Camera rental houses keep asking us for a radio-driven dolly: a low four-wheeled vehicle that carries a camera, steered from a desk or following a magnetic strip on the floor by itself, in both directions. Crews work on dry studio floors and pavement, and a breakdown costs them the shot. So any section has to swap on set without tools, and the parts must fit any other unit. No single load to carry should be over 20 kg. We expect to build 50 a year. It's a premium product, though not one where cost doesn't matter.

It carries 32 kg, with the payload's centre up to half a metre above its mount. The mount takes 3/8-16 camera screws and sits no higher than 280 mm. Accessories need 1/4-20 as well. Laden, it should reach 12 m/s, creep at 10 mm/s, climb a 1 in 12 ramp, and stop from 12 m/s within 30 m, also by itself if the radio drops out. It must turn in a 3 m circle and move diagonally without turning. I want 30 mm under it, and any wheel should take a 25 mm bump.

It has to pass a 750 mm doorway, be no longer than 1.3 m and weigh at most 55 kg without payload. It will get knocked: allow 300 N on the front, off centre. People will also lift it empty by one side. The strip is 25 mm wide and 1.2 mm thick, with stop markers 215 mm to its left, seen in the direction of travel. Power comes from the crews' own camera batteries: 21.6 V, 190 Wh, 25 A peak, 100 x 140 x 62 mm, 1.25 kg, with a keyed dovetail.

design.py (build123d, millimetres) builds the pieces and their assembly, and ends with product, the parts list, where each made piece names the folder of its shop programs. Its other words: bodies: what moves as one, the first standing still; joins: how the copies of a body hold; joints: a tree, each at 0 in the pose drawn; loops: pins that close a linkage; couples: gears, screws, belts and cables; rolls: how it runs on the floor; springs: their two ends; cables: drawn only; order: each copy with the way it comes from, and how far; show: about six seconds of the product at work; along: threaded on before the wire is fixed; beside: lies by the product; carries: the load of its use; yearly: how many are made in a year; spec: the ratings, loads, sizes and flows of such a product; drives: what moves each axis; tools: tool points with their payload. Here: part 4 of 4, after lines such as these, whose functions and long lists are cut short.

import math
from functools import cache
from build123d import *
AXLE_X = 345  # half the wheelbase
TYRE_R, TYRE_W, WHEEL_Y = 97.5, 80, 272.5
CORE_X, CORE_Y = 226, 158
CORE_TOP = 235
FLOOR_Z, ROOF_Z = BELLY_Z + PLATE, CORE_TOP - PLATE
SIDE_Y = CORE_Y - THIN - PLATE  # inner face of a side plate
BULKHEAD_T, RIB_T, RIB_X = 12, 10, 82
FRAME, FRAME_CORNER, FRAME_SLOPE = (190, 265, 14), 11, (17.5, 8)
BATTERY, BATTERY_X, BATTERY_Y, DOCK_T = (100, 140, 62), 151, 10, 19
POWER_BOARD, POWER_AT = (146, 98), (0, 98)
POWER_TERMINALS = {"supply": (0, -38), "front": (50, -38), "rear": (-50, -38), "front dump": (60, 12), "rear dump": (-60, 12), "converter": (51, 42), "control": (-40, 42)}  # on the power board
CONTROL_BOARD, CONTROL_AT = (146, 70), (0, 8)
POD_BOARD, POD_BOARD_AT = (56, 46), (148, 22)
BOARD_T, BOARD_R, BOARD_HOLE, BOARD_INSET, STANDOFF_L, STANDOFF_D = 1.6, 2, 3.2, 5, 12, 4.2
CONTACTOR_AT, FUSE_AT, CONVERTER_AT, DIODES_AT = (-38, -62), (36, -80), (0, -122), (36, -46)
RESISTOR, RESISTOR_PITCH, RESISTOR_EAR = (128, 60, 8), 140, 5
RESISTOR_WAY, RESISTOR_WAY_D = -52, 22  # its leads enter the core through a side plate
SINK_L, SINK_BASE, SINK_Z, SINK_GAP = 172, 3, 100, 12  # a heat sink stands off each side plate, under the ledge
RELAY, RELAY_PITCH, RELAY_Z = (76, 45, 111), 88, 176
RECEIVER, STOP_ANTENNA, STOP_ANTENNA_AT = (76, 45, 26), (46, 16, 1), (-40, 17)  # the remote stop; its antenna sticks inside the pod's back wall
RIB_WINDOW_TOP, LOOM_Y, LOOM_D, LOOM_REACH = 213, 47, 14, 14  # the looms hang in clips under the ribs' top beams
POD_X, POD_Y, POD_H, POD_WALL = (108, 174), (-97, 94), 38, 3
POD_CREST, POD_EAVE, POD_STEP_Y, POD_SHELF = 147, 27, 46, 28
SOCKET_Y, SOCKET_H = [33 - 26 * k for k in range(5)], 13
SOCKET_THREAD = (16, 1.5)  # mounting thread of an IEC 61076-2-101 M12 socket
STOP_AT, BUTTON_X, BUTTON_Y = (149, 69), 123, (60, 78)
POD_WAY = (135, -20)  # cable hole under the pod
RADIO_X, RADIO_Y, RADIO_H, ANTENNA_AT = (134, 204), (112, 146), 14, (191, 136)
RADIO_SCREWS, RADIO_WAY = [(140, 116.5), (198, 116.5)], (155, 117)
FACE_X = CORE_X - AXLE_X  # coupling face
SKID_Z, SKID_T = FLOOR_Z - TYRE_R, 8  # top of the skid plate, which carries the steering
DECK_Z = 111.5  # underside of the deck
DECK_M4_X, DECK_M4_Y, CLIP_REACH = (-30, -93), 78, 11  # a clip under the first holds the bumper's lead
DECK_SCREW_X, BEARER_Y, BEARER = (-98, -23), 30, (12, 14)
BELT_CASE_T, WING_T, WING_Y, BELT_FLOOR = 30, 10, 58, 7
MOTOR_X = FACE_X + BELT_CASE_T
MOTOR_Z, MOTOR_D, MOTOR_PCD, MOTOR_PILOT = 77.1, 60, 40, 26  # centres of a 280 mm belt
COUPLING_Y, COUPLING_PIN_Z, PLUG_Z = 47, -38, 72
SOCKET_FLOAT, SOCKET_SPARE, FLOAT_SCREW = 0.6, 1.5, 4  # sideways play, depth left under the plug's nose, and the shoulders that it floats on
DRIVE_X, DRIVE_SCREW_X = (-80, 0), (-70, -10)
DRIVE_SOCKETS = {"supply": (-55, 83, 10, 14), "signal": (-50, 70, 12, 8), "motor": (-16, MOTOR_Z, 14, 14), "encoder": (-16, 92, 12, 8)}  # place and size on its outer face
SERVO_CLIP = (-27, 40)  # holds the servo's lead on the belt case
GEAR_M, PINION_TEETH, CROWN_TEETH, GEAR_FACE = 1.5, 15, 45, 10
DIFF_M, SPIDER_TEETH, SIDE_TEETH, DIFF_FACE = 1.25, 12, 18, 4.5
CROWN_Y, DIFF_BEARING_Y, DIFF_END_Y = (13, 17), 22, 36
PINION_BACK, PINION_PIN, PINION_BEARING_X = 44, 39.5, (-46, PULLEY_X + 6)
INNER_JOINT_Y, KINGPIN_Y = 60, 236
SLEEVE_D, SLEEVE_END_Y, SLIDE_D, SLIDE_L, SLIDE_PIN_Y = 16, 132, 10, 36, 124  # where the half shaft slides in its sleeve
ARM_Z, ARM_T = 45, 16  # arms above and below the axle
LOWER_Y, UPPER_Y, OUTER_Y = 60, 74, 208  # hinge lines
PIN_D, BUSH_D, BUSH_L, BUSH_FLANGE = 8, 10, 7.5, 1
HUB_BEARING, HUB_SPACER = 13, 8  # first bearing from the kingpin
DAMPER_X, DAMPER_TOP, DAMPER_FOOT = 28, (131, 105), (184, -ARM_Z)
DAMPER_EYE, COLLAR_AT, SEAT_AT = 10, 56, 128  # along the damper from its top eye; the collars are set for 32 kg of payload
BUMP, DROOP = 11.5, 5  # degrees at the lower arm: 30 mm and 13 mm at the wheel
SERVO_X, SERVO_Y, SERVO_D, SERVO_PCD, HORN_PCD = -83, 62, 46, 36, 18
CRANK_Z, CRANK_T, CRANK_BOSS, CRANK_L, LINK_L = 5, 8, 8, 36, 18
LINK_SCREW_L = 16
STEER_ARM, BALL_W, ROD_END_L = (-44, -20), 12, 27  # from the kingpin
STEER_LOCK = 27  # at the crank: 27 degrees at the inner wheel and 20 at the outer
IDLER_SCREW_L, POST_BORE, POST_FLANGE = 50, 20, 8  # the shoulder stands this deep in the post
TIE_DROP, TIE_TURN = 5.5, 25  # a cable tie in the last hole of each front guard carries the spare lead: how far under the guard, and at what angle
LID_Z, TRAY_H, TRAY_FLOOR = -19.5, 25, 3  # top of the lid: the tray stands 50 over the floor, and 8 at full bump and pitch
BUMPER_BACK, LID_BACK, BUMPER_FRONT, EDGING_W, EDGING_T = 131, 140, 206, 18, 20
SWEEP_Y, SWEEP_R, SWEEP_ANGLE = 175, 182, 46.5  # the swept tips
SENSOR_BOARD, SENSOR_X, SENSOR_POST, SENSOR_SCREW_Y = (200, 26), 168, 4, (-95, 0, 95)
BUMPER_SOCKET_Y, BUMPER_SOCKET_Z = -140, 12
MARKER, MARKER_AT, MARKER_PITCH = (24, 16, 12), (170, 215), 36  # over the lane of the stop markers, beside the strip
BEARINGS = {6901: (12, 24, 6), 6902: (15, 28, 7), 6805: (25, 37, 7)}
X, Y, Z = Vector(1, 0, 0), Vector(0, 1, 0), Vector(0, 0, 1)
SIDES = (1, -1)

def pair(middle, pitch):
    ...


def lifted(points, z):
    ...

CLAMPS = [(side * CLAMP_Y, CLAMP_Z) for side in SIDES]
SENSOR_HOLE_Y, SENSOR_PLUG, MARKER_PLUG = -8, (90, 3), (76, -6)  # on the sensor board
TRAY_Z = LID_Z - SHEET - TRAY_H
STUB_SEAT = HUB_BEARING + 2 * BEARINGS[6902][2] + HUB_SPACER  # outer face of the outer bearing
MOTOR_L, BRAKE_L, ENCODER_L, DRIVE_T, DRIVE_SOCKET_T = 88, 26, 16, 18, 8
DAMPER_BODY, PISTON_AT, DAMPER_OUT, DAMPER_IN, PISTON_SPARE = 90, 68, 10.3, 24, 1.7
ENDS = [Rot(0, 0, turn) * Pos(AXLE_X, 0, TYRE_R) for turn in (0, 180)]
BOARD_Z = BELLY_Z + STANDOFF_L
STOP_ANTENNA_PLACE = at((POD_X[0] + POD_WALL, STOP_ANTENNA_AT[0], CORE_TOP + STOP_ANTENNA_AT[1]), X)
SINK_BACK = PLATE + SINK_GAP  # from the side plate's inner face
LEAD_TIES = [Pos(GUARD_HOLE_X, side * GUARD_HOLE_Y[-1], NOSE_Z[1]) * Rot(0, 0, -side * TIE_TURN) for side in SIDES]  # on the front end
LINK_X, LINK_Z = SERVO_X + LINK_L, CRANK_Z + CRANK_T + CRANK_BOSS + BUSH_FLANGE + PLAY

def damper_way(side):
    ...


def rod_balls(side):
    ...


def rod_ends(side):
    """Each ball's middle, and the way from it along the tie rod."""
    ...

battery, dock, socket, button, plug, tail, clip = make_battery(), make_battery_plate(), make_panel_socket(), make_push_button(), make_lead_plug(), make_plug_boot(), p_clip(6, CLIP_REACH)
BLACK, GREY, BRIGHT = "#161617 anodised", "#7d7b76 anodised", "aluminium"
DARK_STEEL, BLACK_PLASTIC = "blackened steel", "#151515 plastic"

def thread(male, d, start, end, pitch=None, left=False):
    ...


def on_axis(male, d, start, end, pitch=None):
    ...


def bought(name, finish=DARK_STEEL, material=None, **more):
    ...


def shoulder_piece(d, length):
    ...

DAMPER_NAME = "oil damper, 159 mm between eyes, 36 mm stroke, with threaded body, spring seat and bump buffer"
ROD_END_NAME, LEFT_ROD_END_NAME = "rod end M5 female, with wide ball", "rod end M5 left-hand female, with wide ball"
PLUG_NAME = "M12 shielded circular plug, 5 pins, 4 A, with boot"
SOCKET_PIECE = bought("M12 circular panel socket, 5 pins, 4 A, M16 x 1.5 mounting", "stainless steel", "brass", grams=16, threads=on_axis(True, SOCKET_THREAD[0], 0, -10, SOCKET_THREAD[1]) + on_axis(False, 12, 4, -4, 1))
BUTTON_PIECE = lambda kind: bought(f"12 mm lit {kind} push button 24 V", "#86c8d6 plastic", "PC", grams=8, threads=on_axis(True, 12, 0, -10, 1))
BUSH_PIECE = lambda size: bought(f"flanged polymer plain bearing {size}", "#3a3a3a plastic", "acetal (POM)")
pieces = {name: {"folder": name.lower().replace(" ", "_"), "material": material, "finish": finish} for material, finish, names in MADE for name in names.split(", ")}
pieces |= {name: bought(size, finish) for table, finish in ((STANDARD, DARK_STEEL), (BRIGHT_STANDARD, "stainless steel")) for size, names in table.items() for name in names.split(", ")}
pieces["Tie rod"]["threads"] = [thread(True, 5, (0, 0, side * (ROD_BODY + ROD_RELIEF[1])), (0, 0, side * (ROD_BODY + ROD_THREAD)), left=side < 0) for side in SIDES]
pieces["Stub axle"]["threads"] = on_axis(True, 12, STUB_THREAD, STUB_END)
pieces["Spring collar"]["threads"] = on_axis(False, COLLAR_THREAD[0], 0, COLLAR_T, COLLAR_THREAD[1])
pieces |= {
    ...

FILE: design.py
    "Lead tie": bought("push-mount cable tie 4.6 wide, with fir-tree foot, 8 over its ribs, for holes of 6.3 to 7 mm", BLACK_PLASTIC, "PA6"),
    "Loom clip": bought("P-clip for a 14 mm loom, M4", BLACK_PLASTIC, "PA6"),
    "Cup O-ring": bought("ORING 9x1.5", "black rubber", "rubber NBR"),
    "Carrier O-ring": bought("ORING 27x1.5", "black rubber", "rubber NBR"),
    "Cap O-ring": bought("ORING 69x1.5", "black rubber", "rubber NBR"),
    "E-clip": bought("DIN6799 6", flexible=True),
    "Hub circlip": bought("DIN 472 circlip for a 28 mm bore", material="spring steel", flexible=True),
    "Arm bush": BUSH_PIECE("8 x 10 x 7.5"), "Idler bush": BUSH_PIECE("8 x 10 x 7.5"), "Kingpin bush": BUSH_PIECE("8 x 10 x 10"), "Link bush": BUSH_PIECE("8 x 10 x 7.5"),
    "Kingpin screw": shoulder_piece(8, 12), "Idler screw": shoulder_piece(8, IDLER_SCREW_L), "Link screw": shoulder_piece(PIN_D, LINK_SCREW_L), "Damper foot screw": shoulder_piece(6, 25), "Socket screw": shoulder_piece(FLOAT_SCREW, FLOAT_SCREW),
    "Rod end": bought(ROD_END_NAME, DARK_STEEL, "steel", threads=[thread(False, 5, (ROD_END_L, 0, 0), (ROD_END_L - 13, 0, 0))]),
    "Rod end ball": bought(ROD_END_NAME, "steel", "hardened steel"),
    "Left-hand rod end": bought(LEFT_ROD_END_NAME, DARK_STEEL, "steel", threads=[thread(False, 5, (ROD_END_L, 0, 0), (ROD_END_L - 13, 0, 0), left=True)]),
    "Left-hand rod end ball": bought(LEFT_ROD_END_NAME, "steel", "hardened steel"),
    "Left-hand tie rod nut": bought("thin hexagon nut M5 left-hand", material="steel", threads=[thread(False, 5, (0, 0, 0), (0, 0, 2.5), left=True)]),
    "Ball spacer": bought("cone spacer for an M5 rod end, 3 mm", "stainless steel", "stainless steel"),
    "Damper body": bought(DAMPER_NAME, "#4a4b4e anodised", "aluminium", grams=105, threads=on_axis(True, 30, 25, 58, 1.5)),
    "Damper rod": bought(DAMPER_NAME, DARK_STEEL, "steel", grams=45),
    "Bump buffer": bought(DAMPER_NAME, "black rubber", "rubber NBR"),
    "Rim": bought("model-car wheel 126 x 69 with a 24 mm hexagon", BLACK_PLASTIC, "PA6-GF30"),
    "Tyre": bought("block-tread tyre 195 x 80 with foam insert, 126 mm bead", "#141414 rubber", "rubber NR", grams=620),
    "Clamp lever": bought("quarter-turn clamp with lever, disc springs and safety catch, 3 kN, for a grip of 25 mm", BLACK, "steel", grams=75),
    "Clamp socket": bought("press-in socket for a quarter-turn clamp, 18 mm, with cam face and detent", DARK_STEEL, "hardened steel"),
    "Door screw": bought("knurled thumb screw M4 x 6", material="steel", threads=on_axis(True, 4, 0, -6)),
    "Coupling plug": bought("blind-mate plug, 2 x 40 A and 8 x 5 A, keyed, with lead-in", BLACK_PLASTIC, "PBT-GF30", grams=22),
    "Coupling socket": bought("floating blind-mate socket, 2 x 40 A and 8 x 5 A, keyed, with lead-in", BLACK_PLASTIC, "PBT-GF30", grams=22),
    "Battery": bought("lithium-ion camera battery 21.6 V (25.2 V full) 190 Wh, 25 A peak, with fuse, protection, thermistor and keyed dovetail", "#2a2a2c plastic", "PC-ABS", grams=1250),
    "Battery plate": bought("keyed dovetail battery plate with flared mouth, 30 A contacts", BLACK_PLASTIC, "PA6-GF30", grams=90),
    "Contactor": bought("DC contactor 100 A 60 V with precharge stage, 24 V coil with suppressor", BLACK_PLASTIC, "PBT-GF30", grams=190),
    "Main fuse": bought("bolt-down fuse 60 A 70 V in its holder", BLACK_PLASTIC, "PBT-GF30", grams=45),
    "Converter": bought("DC-DC converter 18-75 V to 24 V 12 A, with input fuse and remote on/off", BRIGHT, "aluminium", grams=180),
    "Battery diodes": bought("dual Schottky diode module 100 V, 2 x 60 A, SOT-227 with insulated base", BLACK_PLASTIC, "PBT-GF30", grams=30),
    "Safety relay": bought("safety relay 24 V, two channels, monitored reset, 8 A contacts: one opens at once, two after 6 s", "#e0c020 plastic", "PA6", grams=310),
    "Stop receiver": bought("fail-safe radio emergency stop receiver 24 V 868 MHz, PL d, two 2 A contacts that open on stop or after 0.1 s without its transmitter", "#e0c020 plastic", "ABS", grams=110),
    "Stop antenna": bought("self-adhesive antenna 868 MHz with coaxial lead and plug", BLACK_PLASTIC, "FR4", grams=3),
    "Stop marker sensor": bought("magnetoresistive marker sensor 24 V, switches at 0.15 mT, normally closed", BLACK_PLASTIC, "PBT-GF30", grams=15, threads=[thread(False, 3, (x, y, 0), (x, y, 5)) for x, y in pair((0, 0), MARKER_PITCH)]),
    "Dump resistor": bought("flat aluminium-housed braking resistor 1.5 ohm, 300 W on a heat sink, 2 kW for 5 s, with thermal fuse, 120 C cut-out and 10 k thermistor", BRIGHT, "aluminium", grams=160,
                            threads=[thread(False, 4, (x, y, 0), (x, y, RESISTOR_EAR)) for x, y in pair((0, 0), RESISTOR_PITCH)]),
    "Stop button": bought("22 mm emergency stop mushroom button, 2 normally closed contacts, 24 V 3 A", "#e0101e plastic", "PA6", grams=45, threads=on_axis(True, 22, 0, -14, 1)),
    "Stop button nut": bought("ring nut M22 x 1", BLACK_PLASTIC, "PA6", threads=on_axis(False, 22, 0, 5, 1)),
    "Power button": BUTTON_PIECE("latching"), "Arming button": BUTTON_PIECE("momentary"),
    "Button nut": bought("slotted ring nut M12 x 1", "stainless steel", "brass", threads=on_axis(False, 12, 0, 3, 1)),
    "Socket nut": bought("slotted ring nut M16 x 1.5", "stainless steel", "brass", threads=on_axis(False, SOCKET_THREAD[0], 0, 3, SOCKET_THREAD[1])),
    "Pod socket": SOCKET_PIECE, "Bumper socket": SOCKET_PIECE,
    "Lead plug": bought(PLUG_NAME, "stainless steel", "brass", grams=22, threads=on_axis(True, 12, 0, -7, 1)),
    "Plug boot": bought(PLUG_NAME, "#2c2c2c rubber", "TPE", grams=2),
    "Radio": bought("2.4 GHz radio modem 5 V with stub antenna", "#2a2a2c plastic", "ABS", grams=25),
    "Floor strip": bought("self-adhesive magnetic guide strip 25 x 1.2", "#1c1c1e rubber", "rubber", grams=220, prop=True),
}


def of(piece, unit, each=1, *which):
    """The copies of a piece that belong to one end or corner."""
    return [f"{piece}-{unit * each + k + 1}" for k in which or range(each)]


def every(piece, count):
    return of(piece, 0, count)


BOOT_BANDS = {"Joint boot": (("Cup band", 0), ("Sleeve band", 0)), "Slide boot": (("Sleeve band", 1), ("Shaft band", 0)), "Outer boot": (("Cup band", 1), ("Shaft band", 1))}


def bands(cover, c):
    """The bands on the large and the small collar of a boot."""
    return [copy for piece, k in BOOT_BANDS[cover] for copy in of(piece, c, 2, k)]


def spot(e, point):
    return [round(v, 4) for v in (ENDS[e] * Pos(point)).position]


def heading(e, way):
    return [round(v, 6) for v in (SIDES[e] * way.X, SIDES[e] * way.Y, way.Z)]


def put(copies, way=None, travel=0, e=0, **more):
    step = {"put": [copies] if isinstance(copies, str) else copies, **more}
    return step | ({"from": heading(e, way), "travel": travel} if way is not None else {})


def group(name, *steps):
    return {"group": name, "steps": list(steps)}


END_NAMES, SIDE_NAMES = ("front", "rear"), ("left", "right")
bodies, joints, loops, couples, springs, drives, joins, order, wheels = {"frame": []}, [], [], [], [], [], [], [], []


def joint(name, on, e, point, axis, copies, kind="hinge", body=None, **more):
    bodies[body or name] = copies
    joints.append({"name": name, "type": kind, "on": on, "moves": body or name, "at": spot(e, point), "axis": heading(e, axis), **more})


def loop(first, second, e, point, axis, **more):
    loops.append({"between": [first, second], "at": spot(e, point), "axis": heading(e, axis), **more})


def join(how, firsts, seconds):
    joins.extend([first, seconds[k * len(seconds) // len(firsts)], how] for k, first in enumerate(firsts))


for e, end in enumerate(END_NAMES):
    one = lambda piece: f"{piece}-{e + 1}"
    middle, carrier = (0, 0, 0), f"{end} carrier"
    joint(f"{end} drive", "frame", e, middle, Y * SIDES[e], [*map(one, ("Differential case", "Differential cover", "Crown wheel", "Spider pin")), *of("Crown wheel screw", e, 4), *[copy for piece in ("Differential bearing inner", "Spider washer", "Side gear shim") for copy in of(piece, e, 2)]], body=carrier)
    inner_stud = lambda k: [*of("Ball spacer", e, 4, 2 * k), *[copy for piece in ("Left-hand rod end ball", "Inner ball screw", "Inner ball nut") for copy in of(piece, e, 2, k)]]
    turning = lambda k: [copy for piece in ("Pulley key", "Pulley washer", "Pulley screw") for copy in of(piece, e, 2, k)]
    joint(f"{end} pinion", "frame", e, (PINION_BEARING_X[0], 0, 0), X, [*map(one, ("Pinion shaft", "Bevel pinion", "Pinion pin", "Pinion spacer", "Pinion pulley")), *of("Pinion bearing inner", e, 2), *turning(0)])
    joint(f"{end} rotor", "frame", e, (MOTOR_X, 0, MOTOR_Z), X, [one("Motor rotor"), one("Motor pulley"), *turning(1)])
    joint(f"{end} steering", "frame", e, (SERVO_X, SERVO_Y, CRANK_Z), Z, [one("Servo output"), one("Servo crank"), *of("Crank screw", e, 6), *of("Link screw", e, 2, 0), *inner_stud(0)], body=f"{end} crank", range=[-STEER_LOCK, STEER_LOCK])
    joint(f"{end} idler", "frame", e, (SERVO_X, -SERVO_Y, CRANK_Z), Z, [one("Idler crank"), *of("Idler bush", e, 2), *of("Link screw", e, 2, 1), *inner_stud(1)])
    joint(f"{end} link", f"{end} crank", e, (LINK_X, SERVO_Y, LINK_Z), Z, [one("Cross link"), *of("Link bush", e, 2)])
    loop(f"{end} link", f"{end} idler", e, (LINK_X, -SERVO_Y, LINK_Z), Z)
    couples += [{"follows": f"{end} pinion", "drive": f"{end} drive", "ratio": SIDES[e] * CROWN_TEETH / PINION_TEETH, "between": [one("Bevel pinion"), one("Crown wheel")]},
                {"follows": f"{end} rotor", "drive": f"{end} pinion", "between": [one("Motor pulley"), one("Pinion pulley")], "belt": one("Belt")}]
    drives += [{"joint": f"{end} drive", "by": [one("Motor stator"), one("Motor rotor")], "rated": 5.6, "peak": 12, "speed": 8400, "brake": True},
               {"joint": f"{end} steering", "by": [one("Servo case"), one("Servo output")], "rated": 12, "peak": 20, "speed": 120}]
    for k, side in enumerate(SIDES):
        c, name = 2 * e + k, f"{end} {SIDE_NAMES[(k + e) % 2]}"
        own = lambda piece: f"{piece}-{c + 1}"
        cup = f"{end} differential" if k == 0 else f"{name} cup"
        joint(cup, carrier, e, (0, side * DIFF_BEARING_Y, 0), Y, [*map(own, ("Drive cup", "Side gear", "Side gear screw", "Cup O-ring", "Joint boot")), *bands("Joint boot", c)], body=f"{name} cup")
        joint(f"{end} spider {k + 1}", carrier, e, (side * 10, 0, 0), X * side, [own("Spider gear")])
        couples.append({"follows": f"{end} spider {k + 1}", "drive": f"{end} differential", "ratio": -SIDE_TEETH / SPIDER_TEETH, "between": [own("Spider gear"), f"Side gear-{2 * e + 1}"]})
        if k:
            couples.append({"follows": cup, "drive": f"{end} spider 1", "ratio": SPIDER_TEETH / SIDE_TEETH, "between": [own("Side gear"), f"Spider gear-{2 * e + 1}"]})
        joint(f"{name} suspension", "frame", e, (0, side * LOWER_Y, -ARM_Z), X * side, [own("Lower arm"), own("Damper foot screw"), *of("Arm bush", c, 8, 0, 1, 2, 3)], body=f"{name} lower arm", range=[-DROOP, BUMP])
        joint(f"{name} upper arm", "frame", e, (0, side * UPPER_Y, ARM_Z), X * side, [own("Upper arm"), *of("Arm bush", c, 8, 4, 5, 6, 7)])
        joint(f"{name} hub", f"{name} lower arm", e, (0, side * OUTER_Y, -ARM_Z), X * side, [own("Hub carrier"), *of("Kingpin bush", c, 2), *of("Outer hinge pin", c, 2), *of("E-clip", c, 5, 2, 3)])
        loop(f"{name} upper arm", f"{name} hub", e, (0, side * OUTER_Y, ARM_Z), X)
        joint(f"{name} kingpin", f"{name} hub", e, (0, side * KINGPIN_Y, 0), Z, [*map(own, ("Knuckle", "Hub outer spacer", "Hub circlip", "Rod end ball", "Rod end screw")), *of("Kingpin screw", c, 2), *of("Hub bearing outer", c, 2), *of("Ball spacer", c, 2, 1)], body=f"{name} knuckle")
        joint(f"{name} tie rod", f"{end} {('crank', 'idler')[k]}", e, rod_balls(side)[0], Z, [*map(own, ("Tie rod", "Left-hand rod end", "Left-hand tie rod nut", "Rod end", "Tie rod nut"))], "ball")
        loop(f"{name} tie rod", f"{name} knuckle", e, rod_balls(side)[1], Z, type="ball")
        joint(f"{name} damper", "frame", e, (DAMPER_X, side * DAMPER_TOP[0], DAMPER_TOP[1]), X * side, [own("Damper body"), *of("Spring collar", c, 2), own("Spring")])
        top = Vector(DAMPER_X, side * DAMPER_TOP[0], DAMPER_TOP[1])
        joint(f"{name} damper rod", f"{name} damper", e, top + damper_way(side) * DAMPER_BODY, damper_way(side), [own("Damper rod"), own("Bump buffer")], "slide", range=[-DAMPER_IN, DAMPER_OUT])
        loop(f"{name} damper rod", f"{name} lower arm", e, (DAMPER_X, side * DAMPER_FOOT[0], DAMPER_FOOT[1]), X)
        springs.append({"copy": own("Spring"), "from": [f"{name} damper", spot(e, top + damper_way(side) * COLLAR_AT)], "to": [f"{name} damper rod", spot(e, top + damper_way(side) * SEAT_AT)]})
        joint(f"{name} inner barrel", f"{name} cup", e, (0, side * INNER_JOINT_Y, 0), X, of("Joint barrel", c, 2, 0) + of("Joint pin", c, 2, 0))
        joint(f"{name} sleeve", f"{name} inner barrel", e, (0, side * INNER_JOINT_Y, 0), Z, [own("Shaft sleeve"), own("Slide boot"), *bands("Slide boot", c)])
        joint(f"{name} half shaft", f"{name} sleeve", e, (0, side * (SLEEVE_END_Y - SLIDE_L / 2), 0), Y * side, [own("Half shaft"), own("Slide pin")], "slide")
        joint(f"{name} outer barrel", f"{name} half shaft", e, (0, side * KINGPIN_Y, 0), Z, of("Joint barrel", c, 2, 1) + of("Joint pin", c, 2, 1))
        joint(f"{name} stub axle", f"{name} outer barrel", e, (0, side * KINGPIN_Y, 0), X, [*map(own, ("Stub axle", "Outer boot", "Hub inner spacer", "Wheel key", "Wheel hexagon", "Rim", "Tyre", "Wheel washer", "Wheel nut")), *of("Hub bearing inner", c, 2), *bands("Outer boot", c)], body=f"{name} wheel")
        for y in (HUB_BEARING + BEARINGS[6902][2] / 2, STUB_SEAT - BEARINGS[6902][2] / 2):  # the wheel runs in the knuckle's two ball bearings
            loop(f"{name} knuckle", f"{name} wheel", e, (0, side * (KINGPIN_Y + y), 0), Y)
        wheels.append([f"{end} drive", own("Tyre")])  # it rolls with its axle's drive, and in a curve with the differential too
        join("press", of("Arm bush", c, 8), [own("Lower arm"), own("Upper arm")])

for inner, outer, count, hosts in (("Kingpin bush", "Hub carrier", 8, 4), ("Idler bush", "Idler crank", 4, 2), ("Link bush", "Cross link", 4, 2), ("Joint pin", "Joint barrel", 8, 8), ("Hub bearing outer", "Knuckle", 8, 4),
                                   ("Hub bearing inner", "Stub axle", 8, 4), ("Pinion bearing outer", "Pinion carrier", 4, 2), ("Pinion bearing inner", "Pinion shaft", 4, 2), ("Pinion seal", "Pinion carrier", 2, 2),
                                   ("Lip seal", "Bearing cap", 4, 4), ("Spider pin", "Differential case", 2, 2), ("Pinion pin", "Pinion shaft", 2, 2), ("Case dowel", "Gear case", 8, 2), ("Coupling pin", "Belt case", 4, 2),
                                   ("Guard dowel", "Nose", 4, 2), ("Lid nut", "Bumper lid", 4, 2), ("Clamp socket", "Core bulkhead", 4, 2), ("Slide pin", "Half shaft", 4, 4), ("Lead tie", "Guard bracket", 2, 2)):
    join("press", every(inner, count), every(outer, hosts))
for cover, seat in (("Joint boot", "Drive cup"), ("Slide boot", "Shaft sleeve"), ("Outer boot", "Stub axle")):
    join("press", every(cover, 4), every(seat, 4))
    join("clamp", [band for c in range(4) for band in bands(cover, c)], every(cover, 4))
join("press", every("Standoff", 12), ["Core floor-1", "Core floor-1", "Pod panel-1"])
join("clamp", every("Clamp lever", 4), every("Clamp socket", 4))
join("press", every("Differential bearing inner", 4), [f"Differential {half}-{e + 1}" for e in range(2) for half in ("cover", "case")])
for first, second, count in (("Tyre", "Rim", 4), ("Bumper edging", "Bumper tray", 2), ("Door pad", "Battery door", 4), ("Radio", "Radio pod", 1), ("Stop antenna", "Connector pod", 1)):  # the door pads, the radio and the antenna stick by adhesive tape
    join("glue", every(first, count), every(second, count))

def differential_steps(e):
    one, pair_of = (lambda piece: f"{piece}-{e + 1}"), (lambda piece, k: of(piece, e, 2, k))

    def half(k, shell):
        out = Y * SIDES[k]
        return [group(f"cup {2 * e + k}", put(pair_of("Drive cup", k)), put(pair_of("Cup O-ring", k), -out, 25, e)), put(one(shell)), put(f"@cup {2 * e + k}", out, 35, e),
                *[put(pair_of(piece, k), -out, 30, e) for piece in ("Side gear shim", "Side gear", "Side gear screw")]]

    spiders = [put(of(piece, e, 2), Y, 30, e) for piece in ("Spider washer", "Spider gear")]
    return [group(f"differential cover {e}", *half(0, "Differential cover"), put(one("Crown wheel"), -Y, 20, e)),
            group(f"differential {e}", *half(1, "Differential case"), *spiders, put(one("Spider pin"), X, 45, e), put(f"@differential cover {e}", Y, 20, e), put(of("Crown wheel screw", e, 4), Y, 20, e),
                  *[put(pair_of("Differential bearing inner", k) + pair_of("Differential bearing outer", k), Y * side, 50, e) for k, side in enumerate(SIDES)])]


def pinion_steps(e):
    one, bearing = (lambda piece: f"{piece}-{e + 1}"), (lambda k: of("Pinion bearing inner", e, 2, k) + of("Pinion bearing outer", e, 2, k))
    return group(f"pinion {e}", put(one("Pinion shaft")), put(one("Bevel pinion"), X, 22, e), put(one("Pinion pin"), Y, 22, e), put(bearing(0), -X, 70, e), put(one("Pinion spacer"), -X, 65, e),
                 group(f"carrier {e}", put(one("Pinion carrier")), put(one("Pinion seal"), X, 18, e), put(one("Pinion shim"), X, 8, e), put(one("Carrier O-ring"), X, 8, e)),
                 put(f"@carrier {e}", -X, 80, e), put(bearing(1), -X, 28, e), put(of("Pulley key", e, 2, 0), Y, 10, e))


def tie_rod_steps(e, k):
    c, (_, way) = 2 * e + k, rod_ends(SIDES[k])[0]
    steps = [put(f"Tie rod-{c + 1}")]
    for out, lock, end in ((-way, "Left-hand tie rod nut", "Left-hand rod end"), (way, "Tie rod nut", "Rod end")):
        steps += [put(of(lock, c), out, 16, e), put(of(end, c) + of(f"{end} ball", c), out, 12, e)]
    crank = [put(f"Servo crank-{e + 1}")] if k == 0 else [put(f"Idler crank-{e + 1}"), put(of("Idler bush", e, 2, 0), Z, 10, e), put(of("Idler bush", e, 2, 1), -Z, 10, e)]
    return [group(f"tie rod {c}", *steps), group(f"crank {c}", *crank, put(of("Inner ball screw", c), -Z, 32, e), put(of("Ball spacer", c, 2, 0), Z, 24, e), put(f"@tie rod {c}", Z, 22, e), put(of("Inner ball nut", c), Z, 10, e)),
            {"put": [f"@crank {c}"], "path": [heading(e, Z * 2.2), heading(e, Y * (SIDES[k] * 60))]}]


def corner_steps(e, k):
    c, side = 2 * e + k, SIDES[k]
    out, own, down = Y * side, (lambda piece: f"{piece}-{c + 1}"), damper_way(side)
    wrap = lambda cover, *which: [put(bands(cover, c)[n], in_place="wound") for n in which]
    steps = [group(f"sleeve {c}", put(own("Shaft sleeve")), put(of("Joint barrel", c, 2, 0), Z, 18, e)), put(f"@sleeve {c}", out, 20, e), put(of("Joint pin", c, 2, 0), X, 28, e), put(own("Joint boot"), out, 90, e), *wrap("Joint boot", 0, 1)]
    for n, arm in enumerate(("Lower arm", "Upper arm")):
        steps += [group(f"{arm.lower()} {c}", put(own(arm)), put(of("Arm bush", c, 8, 4 * n, 4 * n + 2), -X, 8, e), put(of("Arm bush", c, 8, 4 * n + 1, 4 * n + 3), X, 8, e)),
                  put(f"@{arm.lower()} {c}", out, 45, e), put(of("Inner hinge pin", c, 2, n), X, 122, e), put(of("E-clip", c, 5, n), Z * (2 * n - 1), 12, e)]
    bearing = lambda n: of("Hub bearing outer", c, 2, n) + of("Hub bearing inner", c, 2, n)
    return steps + [
        group(f"half shaft {c}", put(own("Half shaft")), put(of("Joint barrel", c, 2, 1), Z, 18, e), put(own("Stub axle"), out, 18, e), put(of("Joint pin", c, 2, 1), X, 28, e), put(own("Outer boot"), -out, 155, e), *wrap("Outer boot", 0, 1)),
        group(f"knuckle {c}", put(own("Knuckle")), put(bearing(0), out, 28, e), put([own("Hub outer spacer"), own("Hub inner spacer")], out, 22, e), put(bearing(1), out, 14, e), put(own("Hub circlip"), out, 8, e),
              put(f"@half shaft {c}", -out, 90, e), {"put": [own("Wheel key")], "path": [heading(e, X * 2.7), heading(e, out * 40)]}, put(own("Wheel hexagon"), out, 42, e)),
        group(f"hub {c}", put(own("Hub carrier")), *[{"put": of("Kingpin bush", c, 2, n), "path": [heading(e, Z * (-12 * up)), heading(e, out * 25)]} for n, up in enumerate(SIDES)], put(f"@knuckle {c}", out, 165, e),
              *[put(of("Kingpin screw", c, 2, n), Z * up, 26, e) for n, up in enumerate(SIDES)], put(own("Slide pin"), X, 18, e), put(own("Slide boot"), -out, 55, e)),
        put(f"@hub {c}", out, 45, e), *wrap("Slide boot", 0, 1), put(of("Outer hinge pin", c, 2), X, 42, e), put(of("E-clip", c, 5, 2), -Z, 12, e), put(of("E-clip", c, 5, 3), Z, 12, e), put(of("Ball spacer", c, 2, 1), -X, 20, e), put(own("Rod end screw"), Z, 28, e),
        group(f"damper {c}", put([own("Damper body"), own("Damper rod"), own("Bump buffer")]), put(own("Spring"), -down, 140, e), *[put(of("Spring collar", c, 2, n), -down, 68, e) for n in range(2)], put(own("Damper stud"), X, 18, e), put(of("E-clip", c, 5, 4), Z, 12, e)),
        put(f"@damper {c}", -down, 170, e), put(own("Damper stud screw"), X, 24, e), put(own("Damper foot screw"), X, 38, e)]


def end_steps(e):
    one = lambda piece: f"{piece}-{e + 1}"
    caps = [[group(f"cap {2 * e + k}", put(of("Bearing cap", e, 2, k)), *[put(of(piece, e, 2, k), Y * -side, 15, e) for piece in ("Lip seal", "Cap shim", "Cap O-ring")], put(one(plug), Y * side, 12, e)),
             put(f"@cap {2 * e + k}", Y * side, 50, e), put(of("Bearing cap screw", 2 * e + k, 4), Y * side, 20, e)] for k, (side, plug) in enumerate(zip(SIDES, ("Drain plug", "Breather plug")))]
    return group(
        f"{END_NAMES[e]} end", put(one("Gear case")), put(of("Case dowel", e, 4, 0, 1), -X, 10, e), put(of("Case dowel", e, 4, 2, 3), X, 10, e), *caps[1], *differential_steps(e), put(f"@differential {e}", Y, 105, e), *caps[0],
        put(one("Shock tower"), X, 12, e), put(of("Tower screw", e, 6, 0, 1, 2, 3), X, 24, e), group(f"nose {e}", put(one("Nose")), put(of("Guard dowel", e, 2), Z, 10, e)), put(f"@nose {e}", X, 10, e), put(of("Nose screw", e, 2), -X, 28, e),
        pinion_steps(e), put(f"@pinion {e}", -X, 30, e), put(of("Carrier screw", e, 4), -X, 14, e), put(one("Arm bulkhead"), -X, 75, e), put(of("Bulkhead screw", e, 4), -X, 24, e),
        group(f"belt case {e}", put(one("Belt case")), put(of("Coupling pin", e, 2), -X, 14, e), put(one("Coupling plug"), X, 22, e), put(of("Plug screw", e, 2), X, 12, e), put(f"Lead clip-{e + 3}", X, 10, e), put(f"Lead clip screw-{e + 3}", X, 10, e),
              put([*map(one, ("Motor stator", "Motor rotor", "Motor brake", "Motor encoder"))], X, 28, e), put(of("Motor screw", e, 4), -X, 42, e), put(of("Pulley key", e, 2, 1), Z, 4, e)),
        put(f"@belt case {e}", -X, 30, e),
        group(f"belt drive {e}", put([one("Pinion pulley"), one("Motor pulley")]), put(one("Belt"), in_place="wound")),  # the endless belt is laid round the loose pulleys
        put(f"@belt drive {e}", -X, 26, e), put(of("Pulley washer", e, 2), -X, 10, e), put(of("Pulley screw", e, 2), -X, 18, e),
        put(one("Belt cover"), -X, 6, e), put(of("Belt cover screw", e, 4), -X, 10, e),
        group(f"skid {e}", put(one("Skid plate")), put([one("Servo case"), one("Servo output")], Z, 10, e), put(one("Idler post"), Z, 10, e), put(of("Steering screw", e, 8), -Z, 20, e)),
        put(f"@skid {e}", -Z, 70, e), put(of("Skid screw", e, 6), -Z, 20, e),
        *tie_rod_steps(e, 0), put(of("Crank screw", e, 6), Z, 16, e), *tie_rod_steps(e, 1), put(one("Idler screw"), Z, 65, e),
        group(f"link {e}", put(one("Cross link")), put(of("Link bush", e, 2), -Z, 10, e)), put(f"@link {e}", -Y, 160, e), put(of("Link screw", e, 2), Z, 30, e),
        *corner_steps(e, 0), *corner_steps(e, 1),
        put(of("Deck bearer", e, 2), Z, 20, e), put(of("Tower screw", e, 6, 4, 5), X, 24, e), put(one("Motor drive"), -Y, 20, e), put(of("Drive screw", e, 2), -Y, 16, e),
        group(f"deck {e}", put(one("Deck")), put(one("Lead clip"), -Z, 10, e), put(one("Lead clip screw"), -Z, 10, e)),
        put(f"@deck {e}", Z, 16, e), put(of("Long deck screw", e, 2) + of("Short deck screw", e, 2), Z, 34, e), put(of("Guard bracket", e, 2), Z, 10, e))


def bumper_steps(e):
    one = lambda piece: f"{piece}-{e + 1}"
    return [group(f"lid {e}", put(one("Bumper lid")), put(of("Lid nut", e, 2), -Z, 5, e), put(one("Drop arm"), Z, 10, e), put(of("Bumper screw", e, 2), -Z, 16, e),
                  put(of("Bumper foot", e, 2), Z, 8, e), put(of("Foot screw", e, 2), Z, 14, e), *[put(of("Foot side screw", e, 2, k), Y * side, 16, e) for k, side in enumerate(SIDES)]),
            group(f"bumper {e}", put(one("Bumper tray")), put([f"Bumper socket-{e + 1}", f"Bumper socket-{e + 3}"], -X, 20, e), put(one("Sensor board"), Z, 22, e), put(of("Sensor screw", e, 3), Z, 28, e),
                  put(one("Stop marker sensor"), Z, 24, e), put(of("Marker screw", e, 2), -Z, 12, e),
                  put(f"@lid {e}", Z, 8, e), put(of("Lid screw", e, 10), Z, 16, e), put(one("Bumper edging"), X, 60, e), put(one("Bumper mount"), Z, 8, e), put(of("Drop arm screw", e, 2), Z, 20, e)),
            put(f"@bumper {e}", X, 60, e), put(of("Drop arm bolt", e, 2), X, 32, e), put(of("Mount screw", e, 2), Z, 28, e)]


order += [put("Core floor-1"), put(every("Standoff", 8), -Z, 15), put(every("Battery plate", 4), Z, 10), put(every("Battery plate screw", 8), Z, 24), put(["Power board-1", "Controller board-1"], Z, 10), put(every("Board screw", 8), Z, 10),
          put(["Contactor-1", "Main fuse-1", "Converter-1", "Battery diodes-1"], Z, 10), put(every("Equipment screw", 8), Z, 12)]
for e in range(2):
    relay = [put(("Stop receiver-1", "Safety relay-1")[e], -X, 10, e), put(of("Relay screw", e, 2), -X, 14, e)]
    order += [group(f"bulkhead {e}", put(of("Core bulkhead", e)), put(of("Clamp socket", e, 2), -X, 14, e), put(of("Coupling socket", e), -X, 16, e), put(of("Socket screw", e, 2), -X, 14, e), *relay), put(f"@bulkhead {e}", Z, 10),
              group(f"rib {e}", put(of("Core rib", e)), put(of("Loom clip", e, 2), -Z, 10), put(of("Loom clip screw", e, 2), -Z, 12)), put(f"@rib {e}", Z, 10)]
order += [put(every("Floor screw", 12), -Z, 16)]
for e in range(2):
    order += [group(f"side {e}", put(of("Core side", e)), put(of("Ledge", e), -Y, 10, e), put(of("Ledge screw", e, 4), Y, 16, e), put(of("Resistor grommet", e), -Y, 8, e),
                    put(of("Long edge panel", e) + of("Short edge panel", e, 2), Z, 30, e), put(of("Panel screw", e, 6), -Y, 10, e), put(of("Side rail", e), Z, 10, e), put(of("Rail screw", e, 4), Z, 24, e)),
              put(f"@side {e}", -Y, 45, e), put(of("Side screw", e, 8), -Y, 16, e),
              group(f"dump {e}", put(of("Heat sink", e)), put(of("Dump resistor", e), Y, 10, e), put(of("Resistor screw", e, 2), -Y, 24, e)),
              put(of("Sink spacer", e, 4), -Y, 10, e), put(f"@dump {e}", -Y, 35, e), put(of("Sink screw", e, 4), -Y, 36, e)]
order += [group("pod", put("Connector pod-1"), {"put": ["Stop antenna-1"], "path": [[3, 0, 0], [0, 0, -30]]}, put(["Stop button-1", "Power button-1", "Arming button-1"], Z, 50), put(every("Pod socket", 5), X, 20), put(["Stop button nut-1", *every("Button nut", 2)], -Z, 40),
                *[{"put": [copy], "path": [[-14, 0, 0], [0, 0, -25]]} for copy in every("Socket nut", 5)]),
          group("radio", put("Radio pod-1"), put("Radio-1", -Z, 45)),
          group("top", put("Core top-1"), put(every("Roof cleat", 4), -Z, 10), put(every("Cleat screw", 4), Z, 14)), put("@top", Z, 30), put("Central frame-1", Z, 10), put(every("Frame screw", 4), Z, 34),
          group("pod panel", put("Pod panel-1"), put(of("Standoff", 2, 4), Z, 15), put(["Pod grommet-1", "Radio grommet-1"], -Z, 8), put("@pod", Z, 20), put(every("Pod screw", 4), -Z, 16),
                put("@radio", Z, 10), put(every("Radio pod screw", 2), -Z, 12), put("Pod board-1", -Z, 10), put(of("Board screw", 2, 4), -Z, 10)),
          put("@pod panel", Z, 30), put("Roof panel-1", Z, 10), put(every("Roof screw", 8), Z, 14), put("Recess panel-1", Z, 20), put(every("Hatch screw", 4), Z, 20)]
for e, end in enumerate(END_NAMES):
    order += [end_steps(e), put(f"@{end} end", X, 30, e)]
    order += [put(of("Clamp lever", e, 2, k), X, 33, e, turn={"at": spot(e, (FACE_X, *CLAMPS[k])), "axis": heading(e, X), "angle": -90 * side}) for k, side in enumerate(SIDES)]
    for k, side in enumerate(SIDES):
        c = 2 * e + k
        order += [group(f"wheel {c}", put(of("Rim", c)), put(of("Tyre", c), Y * side, 85, e)), put(f"@wheel {c}", Y * side, 80, e), put(of("Wheel washer", c), Y * side, 24, e), put(of("Wheel nut", c), Y * side, 24, e)]
    order += bumper_steps(e)
    order += [put(of("Battery", 1 - e, 2), -Y, 150, e), *[group(f"door {n}", put(of("Battery door", n)), put(of("Door pad", n), Y, 10, e)) for n in (2 * e, 2 * e + 1)],
              *[put(f"@door {n}", -Y, 12, e) for n in (2 * e, 2 * e + 1)], put(of("Door screw", e, 4), -Y, 10, e)]
order += [put([f"Lead plug-{k + 1}", f"Plug boot-{k + 1}"], way, 10) for k, way in enumerate((X, X, -X, X))] + [put(every("Lead tie", 2), -Z, 10), put("Floor strip-1", Z, 5)]


def cable(d, start_way, points, end_way, e=None, finish="black rubber"):
    """A lead through points, given in the vehicle's coordinates or in those of end e."""
    points = [Vector(p) for p in points]
    ways = [start_way, *[((b - a).normalized() + (c - b).normalized()) for a, b, c in zip(points, points[1:], points[2:])], end_way]
    return {"d": d, "finish": finish, "through": [["frame", list(p) if e is None else spot(e, p), heading(e or 0, w.normalized())] for p, w in zip(points, ways)]}


LEAD_BEND = 3.4  # radius, in diameters


def lead(d, *corners, e=None, finish="black rubber"):
    """A lead that runs straight from corner to corner, and is bent round each."""
    points = [Vector(p if e is None else spot(e, p)) for p in corners]
    ways = [(b - a).normalized() for a, b in zip(points, points[1:])]
    through = [(points[0], ways[0])]
    for corner, before, after in zip(points[1:], ways, ways[1:]):
        reach = LEAD_BEND * d * math.tan(math.radians(before.get_angle(after)) / 2)
        through += [(corner - before * reach, before), (corner + after * reach, after)]
    through.append((points[-1], ways[-1]))
    return {"d": d, "finish": finish, "through": [["frame", list(p), list(w)] for k, (p, w) in enumerate(through) if k == 0 or (p - through[k - 1][0]).length > 0.01]}


def arch(d, start, end, top, *by, finish="black rubber"):
    """A lead that rises from one terminal, passes the places by at the height top, and drops onto another."""
    return lead(d, start, *lifted([tuple(start)[:2], *by, end[:2]], top), end, finish=finish)


RED = "red rubber"
DOCK_TOP, HEADER_Z, LOOM_Z, UNDER_POD = FLOOR_Z + DOCK_T + 18, BOARD_Z + BOARD_T + 1, RIB_WINDOW_TOP - 1 - LOOM_D / 2, CORE_TOP - STANDOFF_L - BOARD_T - 1
SOCKET_BACK, SOCKET_Z, POD_Z, RELAY_FACE = CORE_X - BULKHEAD_T - 8, TYRE_R + PLUG_Z, CORE_TOP + SOCKET_H, BULKHEAD_T - CORE_X + RELAY[2]
POWER_STUD, POWER_POLE, DUMP_POLE = 16, 3.6, 2.85  # each string's minus stud beside the plus stud, and the poles of an XT60 and of a dump resistor's plug beside their middle
CONTROL_HEADERS = {"power": (-43, 28), "front": (52, 10), "rear": (-46, 10), "pod": (30, 27), "radio": (8, 28), "relay": (-34, -27), "converter": (0, -27), "chain": (-66, -4.5),
                   "contactor": (-59, -19), "front packs": (46, -29), "rear packs": (34, -29), "front dump": (67, 14), "rear dump": (67, -12)}  # on the controller board
POD_HEADERS = {"harness": (10, -7), "sockets": [(x, 15) for x in (-14, -7, 0, 14, 7)], "buttons": [(-12, -18), (2, -18)]}  # on the pod board


def power(name, dx=0):
    return (POWER_AT[0] + POWER_TERMINALS[name][0] + dx, POWER_AT[1] + POWER_TERMINALS[name][1], HEADER_Z)


def control(name):
    return (CONTROL_AT[0] + CONTROL_HEADERS[name][0], CONTROL_AT[1] + CONTROL_HEADERS[name][1], HEADER_Z)


def under_pod(header, z=UNDER_POD):
    return (POD_BOARD_AT[0] + header[0], POD_BOARD_AT[1] - header[1], z)


def dock(way, side, dx):
    """A terminal on the contact block of a battery plate."""
    return (way * (BATTERY_X + dx), side * 5, DOCK_TOP)


def diode(dx, dy):
    return (DIODES_AT[0] + dx, DIODES_AT[1] + dy, FLOOR_Z + 12)


def converter(dx):
    return (CONVERTER_AT[0] + dx, CONVERTER_AT[1], FLOOR_Z + 24)


def loom(d, start, way, dy, dz, end_z):
    """From a board up to the clip under a rib, and on to the coupling socket of that end."""
    y, z = way * (dy - LOOM_Y), LOOM_Z + dz
    return [d, start, (*start[:2], 140), (start[0], y, z), (way * 125, y, z), (way * 165, y, end_z), (way * SOCKET_BACK, y, end_z)]


def to_resistor(d, start, way, dx, dz):
    """From a board to the grommet in a side plate, and through it to the resistor's back; to the near side it passes over the contactor."""
    x, z = -way * RESISTOR_WAY + dx, SINK_Z + dz
    over = [] if way > 0 else [(*start[:2], z + 40), (x, -110, z + 40)]
    return [d, start, *over, (*(over[-1] if over else start)[:2], z), *([] if over else [(x, SIDE_Y - 14, z)]), (x, way * (SIDE_Y + SINK_BACK - RESISTOR[2]), z)]


def receiver(dy, dz):
    """A terminal on the stop receiver's face."""
    return (CORE_X - BULKHEAD_T - RECEIVER[2], LOOM_Y + dy, RELAY_Z + dz)


FUSE_OUT, FUSE_IN = ((x, y, FLOOR_Z + 28) for x, y in pair(FUSE_AT, 30))
CONTACTOR_IN, CONTACTOR_OUT = ((x, y, FLOOR_Z + 60) for x, y in pair(CONTACTOR_AT, 20))
# Rails and what they feed
#   Bus, 43 V nominal and 50.4 V full: two strings of two packs (25 A peak and 6 mm2 each) > a Schottky diode for each string > 60 A main fuse > contactor > power board (10 mm2).
#     The diodes keep one string from charging the other, and braking from charging either. The contactor's precharge stage fills the capacitors before it closes.
#     The controller reads each pack by a sense lead, which has a 10 k resistor at each tap, and each string's current by the shunt in its own return on the power board.
#     Each motor (48 A peak) has its 50 A drive: power board > coupling connector > drive (2 x 4 mm2) > motor (3 x 2.5 mm2). Each brake and each encoder has its own lead to its drive.
#     A drive's own supply limit is 7 A, so that one string alone carries both and the converter: 2 x 7 + 7.4 = 21.4 A. The controller raises it, to 18 A at most,
#       only while both shunts read under 22 A, and trims it each millisecond; without that message a drive falls back to 7 A. Top speed takes 8.4 A a drive.
#     Braking at peak torque from 14.3 m/s returns 3.5 kW and 7.7 kJ. The power board's two switches close at 54.5 V on the 1.5 ohm dump resistors (36 A, 2 x 4 mm2), which take 4 kW.
#       The controller holds back one switch to 55.9 V, each in turn for 0.1 s, so that the two share the heat. Their plugs fit no drive's socket.
#       Each resistor lies outside the core on a heat sink of 0.13 m2, which sheds 180 W in the wind at 45 K. Its thermistor cuts speed and acceleration back from 60 C on, to nothing at 70 C.
#       The controller reads both switches' drains, and opens the contactor if one is low under 51 V. Both resistors' 120 C cut-outs lie in the contactor's coil, and each has a thermal fuse.
#   24 V, 12 A: main fuse, ahead of the contactor > 10 A fuse, ideal diode and 3 mF on the power board > converter, switched on by the power button > controller board, which fuses every branch.
#     If both strings drop out, the 3 mF last 23 ms at 100 W; the drives brake as soon as the bus falls under 30 V, and what they return feeds the converter until the vehicle creeps.
#     SAFE, 1 A: the stop receiver and the safety relay, which the arming button resets. Each of its two channels runs through a contact of the stop button, one of the stop receiver
#       (open on the desk's stop, or after 0.1 s without its transmitter) and one of the controller's watchdog relay. That drops if the processor misses its beat for 0.1 s, and then restarts it;
#       the processor drops it on a stop marker, and when the strip, a sensor board or the desk is lost. An open channel opens
#       RUN at once: each drive's quick-stop input brakes its motor at peak torque (4.4 s and 31 m from top speed), while the servos go on steering along the strip;
#       ARMED and the contactor's coil, by separate contacts, after 6 s, at rest: both servos lose their supply, both drives their torque and their bus, and the holding brakes close.
#     ARMED, 5 A for each end: its steering servo (4 A peak, own driver, 2 x 0.75 mm2) and its drive's safe torque off input, through the coupling connector.
#     LOGIC, 2 A for each end: its drive's logic and brake output.
#     AUX, 1.5 A: the pod board, which feeds the buttons' lamps and, by a 0.3 A resettable fuse for each socket, the sensor boards with their stop marker sensors (0.1 A each).
#   5 V, 1 A, and 3.3 V, 0.3 A: made on the controller board, for the radio, the processor, the watchdog and the thermistors.
#   CAN: one bus for drives and servos, another for the pod's sockets; both are terminated on the controller board, so that the bumpers may be unplugged.
cables = [
    *[lead(5, dock(way, 1, 18), (way * (BATTERY_X + 18), 5, 118), (way * 206, 0, 118), (way * 206, -5, DOCK_TOP - 9), (way * (BATTERY_X + 25), -5, DOCK_TOP - 9), finish=RED) for way in SIDES],
    arch(5, dock(1, -1, -18), diode(7, -7), 100, (72, -5), finish=RED),
    arch(5, dock(-1, -1, -18), diode(-7, -7), 100, (10, -5), finish=RED),
    *[arch(5, dock(way, 1, -18), power("supply", POWER_STUD * way), 108, (way * 30, 5)) for way in SIDES],
    *[arch(3, dock(way, -1, 0), control(f"{end} packs"), 114, (44 + 22 * way, -5)) for way, end in zip(SIDES, END_NAMES)],
    arch(6, diode(7, 6), FUSE_IN, 94, finish=RED),
    arch(6, Vector(FUSE_OUT) + Y * 1.5, CONTACTOR_IN, 126, finish=RED),
    arch(6, CONTACTOR_OUT, power("supply"), 126, (-16, -34), finish=RED),
    arch(3, Vector(FUSE_OUT) - Y * 3, power("converter", -7.6), 146, (40, 0), finish=RED),
    arch(3, power("converter"), converter(30), 152, (30, 100), finish=RED),
    arch(3, power("converter", 7.6), converter(10), 158, (24, 100)),
    arch(6, converter(-10), control("converter"), 104),
    arch(4.5, control("power"), power("control"), 112),
    arch(3, control("contactor"), (CONTACTOR_AT[0] - 15, CONTACTOR_AT[1] + 14, FLOOR_Z + 52), 120),
    lead(7, control("relay"), (*control("relay")[:2], 140), (control("relay")[0], -LOOM_Y, LOOM_Z - 3), (RELAY_FACE, -LOOM_Y, LOOM_Z - 3)),
    lead(4, (*STOP_AT, CORE_TOP + POD_SHELF - 38), (*STOP_AT, RELAY_Z + 20), receiver(STOP_AT[1] - LOOM_Y - 8, 20)),
    lead(5, receiver(0, 10), (150, LOOM_Y, RELAY_Z + 10), (112, LOOM_Y, LOOM_Z + 4), (56, LOOM_Y, LOOM_Z + 4), (-50, -LOOM_Y, LOOM_Z + 4), (RELAY_FACE, -LOOM_Y, LOOM_Z + 4)),
    lead(4, control("chain"), (*control("chain")[:2], RELAY_Z - 14), (control("chain")[0], -LOOM_Y, RELAY_Z - 14), (RELAY_FACE, -LOOM_Y, RELAY_Z - 14)),
    lead(1.8, STOP_ANTENNA_PLACE.position + X * STOP_ANTENNA[2], *lifted([(POD_WAY[0] - 9, STOP_ANTENNA_AT[0]), (POD_WAY[0] - 9, POD_WAY[1])], CORE_TOP + STOP_ANTENNA_AT[1]),
         (POD_WAY[0] - 9, POD_WAY[1], RELAY_Z - 10), (170, LOOM_Y - 12, RELAY_Z - 10), receiver(-12, -10)),
    lead(6, control("pod"), (*control("pod")[:2], 140), (control("pod")[0], LOOM_Y - 2, LOOM_Z - 2), (98, LOOM_Y - 2, LOOM_Z - 2), (122, 36, 184), under_pod(POD_HEADERS["harness"], 184), under_pod(POD_HEADERS["harness"])),
    lead(2, control("radio"), (*control("radio")[:2], 140), (control("radio")[0], LOOM_Y + 4, LOOM_Z - 2), (98, LOOM_Y + 4, LOOM_Z - 2), (112, 100, LOOM_Z - 2), (*RADIO_WAY, LOOM_Z - 2), (*RADIO_WAY, CORE_TOP + 5.7), (RADIO_WAY[0], ANTENNA_AT[1] - 12, CORE_TOP + 5.7)),
    *[arch(2.5, (BUTTON_X, y, CORE_TOP + POD_SHELF - 22), under_pod(header), LOOM_Z - 8 - 5 * k) for k, (y, header) in enumerate(zip(BUTTON_Y, POD_HEADERS["buttons"]))],
]
for k, (y, header, (dx, dy)) in enumerate(zip(SOCKET_Y, POD_HEADERS["sockets"], ((-4, 6), (3, 6), (0, 0), (3, -6), (-4, -6)))):  # each socket's lead drops through the grommet
    drop = (POD_WAY[0] + dx, POD_WAY[1] + dy)
    cables.append(lead(2.5, (POD_X[1] - 16, y, POD_Z), *([(drop[0], y, POD_Z)] if dy else []), (*drop, POD_Z), (*drop, LOOM_Z - 2 * k), under_pod(header, LOOM_Z - 2 * k), under_pod(header)))
PLUG_BACK, DRIVE_FACE, SENSOR_Z = FACE_X + WING_T + 8, -BEARER_Y - BEARER[0] / 2 - DRIVE_T - DRIVE_SOCKET_T, TRAY_Z + BUMPER_SOCKET_Z
ON_SENSOR_BOARD, UNDER_LID, SERVO_LEAD = TRAY_Z + TRAY_FLOOR + SENSOR_POST + BOARD_T + 1, TRAY_Z + TRAY_H - 4, (MOTOR_X + 4, SERVO_CLIP[0] - CLIP_REACH)


def to_drive(d, socket, dz):
    """From the back of the coupling plug, in a loop that leaves room to pull the drive's plug."""
    x, z = DRIVE_SOCKETS[socket][0], DRIVE_SOCKETS[socket][1] + dz
    return [d, (PLUG_BACK, -COUPLING_Y, z), *lifted([(DRIVE_X[0] - 4, -COUPLING_Y), (DRIVE_X[0] - 4, DRIVE_FACE - 22), (x, DRIVE_FACE - 22), (x, DRIVE_FACE)], z)]


def to_motor(d, socket, dx, dz, out, end):
    x, z = DRIVE_SOCKETS[socket][0] + dx, DRIVE_SOCKETS[socket][1] + dz
    return [d, (x, DRIVE_FACE, z), (x, DRIVE_FACE - out, z), (end[0], DRIVE_FACE - out, MOTOR_Z + dz), (*end, MOTOR_Z + dz)]


for e, (way, end) in enumerate(zip(SIDES, END_NAMES)):
    cables.append(lead(*loom(7, control(end), way, 0, -3, SOCKET_Z - 8)))
    for pole, finish in zip(SIDES, (RED, "black rubber")):
        cables += [lead(*loom(4.2, power(end, way * pole * POWER_POLE), way, 2.3 * pole, 3, SOCKET_Z + 8), finish=finish),
                   lead(*to_drive(4.2, "supply", 3 * pole), e=e, finish=finish),
                   lead(*to_resistor(4.2, power(f"{end} dump", pole * DUMP_POLE), way, 2.3 * pole, -1.5), finish=finish)]
    cables += [
        lead(*to_resistor(3.5, control(f"{end} dump"), way, 0, 2.6)),
        lead(*to_drive(5, "signal", 0), e=e),
        *[lead(*to_motor(3.6, "motor", 3, dz, 14, (13, -36)), e=e) for dz in (-4, 0, 4)],
        lead(*to_motor(3, "motor", -3, 0, 20, (19, -36)), e=e),
        lead(*to_motor(3, "encoder", 0, 0, 26, (33, -31)), e=e),
        lead(5, (PLUG_BACK, 3 - COUPLING_Y, PLUG_Z - 9), (*SERVO_LEAD, PLUG_Z - 9), (*SERVO_LEAD, SKID_Z + 28), (SERVO_X, SERVO_Y - 26, SKID_Z + 28), e=e),
        *[lead(2.5, (BUMPER_BACK + 16, side * BUMPER_SOCKET_Y, SENSOR_Z), (SENSOR_X - SENSOR_PLUG[1], side * BUMPER_SOCKET_Y, SENSOR_Z), *lifted([(SENSOR_X - SENSOR_PLUG[1], -side * (SENSOR_PLUG[0] + 20)), (SENSOR_X - SENSOR_PLUG[1], -side * SENSOR_PLUG[0])], UNDER_LID),
               (SENSOR_X - SENSOR_PLUG[1], -side * SENSOR_PLUG[0], ON_SENSOR_BOARD), e=e) for side in SIDES],
        lead(2.5, (MARKER_AT[0], MARKER_AT[1] - MARKER[0] / 2, SENSOR_Z), (SENSOR_X - MARKER_PLUG[1], 140, SENSOR_Z), *lifted([(SENSOR_X - MARKER_PLUG[1], 110), (SENSOR_X - MARKER_PLUG[1], MARKER_PLUG[0])], UNDER_LID), (SENSOR_X - MARKER_PLUG[1], MARKER_PLUG[0], ON_SENSOR_BOARD), e=e),
    ]


IN_TIE = tuple((LEAD_TIES[0] * Pos(0, 0, -TIE_DROP)).position)
GUARD_LOOP = [(68, 22, 108), (68, 60, 70), (68, 86, 49), (75, 104, 43), (87, 113, 43), (99, 115, 45), IN_TIE, (120, 105, 46), (125, 94, 42), (126, 78, 34), (118, 44, 16), (114, 0, 10)]  # half of the front lead's spare length


def to_bumper(way):
    """Through the clip under a deck, over the tower and down to the plug at the back of the bumper; in front, the spare length is looped under both guards and tied to each."""
    down = [*GUARD_LOOP, *[(x, -y, z) for x, y, z in GUARD_LOOP[-2:3:-1]], (73, -111, 35), (60, -111, 17), (53, -116, -4), (58, -130, -28)] if way > 0 else [(72, -22, 92), (78, -61, 52), (76, -86, 14), (60, -108, -20), (58, -130, SENSOR_Z)]
    run = [*[(DECK_M4_X[0] + CLIP_REACH, y - DECK_M4_Y, DECK_Z - 4) for y in (-16, -6, 6, 14)], (2, -52, 105), (28, -50, 104), (41, -40, 119), (54, -8, 120), *down, (BUMPER_BACK - 53, BUMPER_SOCKET_Y, SENSOR_Z)]
    return [(way * (AXLE_X + x), y, TYRE_R + z) for x, y, z in run]


BOOT_X, ALONG_CORE = POD_X[1] + 53, [(x, -194, 172) for x in (170, 150, 0, -150, -170)]
cables += [
    cable(6, X, [(BOOT_X, SOCKET_Y[3], POD_Z), (256, -56, 240), (278, -96, 225), (290, -126, 216), (308, -138, 210), (325, -120, 205), *to_bumper(1)], X),
    cable(6, X, [(BOOT_X, SOCKET_Y[0], POD_Z), (254, 26, 245), (276, -12, 232), (288, -75, 226), (301, -116, 222), (304, -131, 202), (284, -152, 186), (246, -181, 176), (205, -192, 172), *ALONG_CORE, (-205, -192, 172), (-250, -178, 178), (-290, -146, 191), (-319, -118, 202), *to_bumper(-1)], -X),
]

product = {
    "name": "Robotic camera dolly with magnetic guidance",
    "yearly": 50,
    "pieces": pieces,
    "bodies": bodies,
    "joins": joins,
    "joints": joints,
    "loops": loops,
    "couples": couples,
    "springs": springs,
    "drives": drives,
    "cables": cables,
    "order": order,
    "rolls": {"along": [1, 0, 0], "wheels": wheels, "driven_by": "front drive"},  # both axles are driven
    "beside": ["Floor strip-1"],  # it is stuck to the floor and stays there when the vehicle rolls
    "tools": [{"on": "Central frame-1", "at": [0, 0, CORE_TOP + FRAME[2]], "payload_kg": 32}],
    "carries": [{"on": ["Central frame-1"], "newtons": 314}],
    "show": [{"move": {"front drive": 270, "rear drive": 270}, "seconds": 2},
             {"move": {"front steering": STEER_LOCK, "rear steering": -STEER_LOCK}, "seconds": 0.8},
             {"move": {"front steering": -STEER_LOCK, "rear steering": -STEER_LOCK}, "seconds": 1},
             {"move": {"front steering": 0, "rear steering": 0}, "seconds": 0.7},
             {"move": {"front drive": 0, "rear drive": 0}, "seconds": 2}],
    "spec": {"grams": 43000, "volts": 50.4, "mates": [["Deck-1", "1/4-20"]],
             "loads": [{"on": "Bumper tray-1", "newtons": 300, "way": [-1, 0, 0], "at": spot(0, (BUMPER_FRONT, SWEEP_Y, LID_Z - EDGING_T / 2))},  # a knock
                       {"on": "Side rail-1", "newtons": 430, "way": [0, 0, 1]}]},  # the vehicle lifted by one rail
}
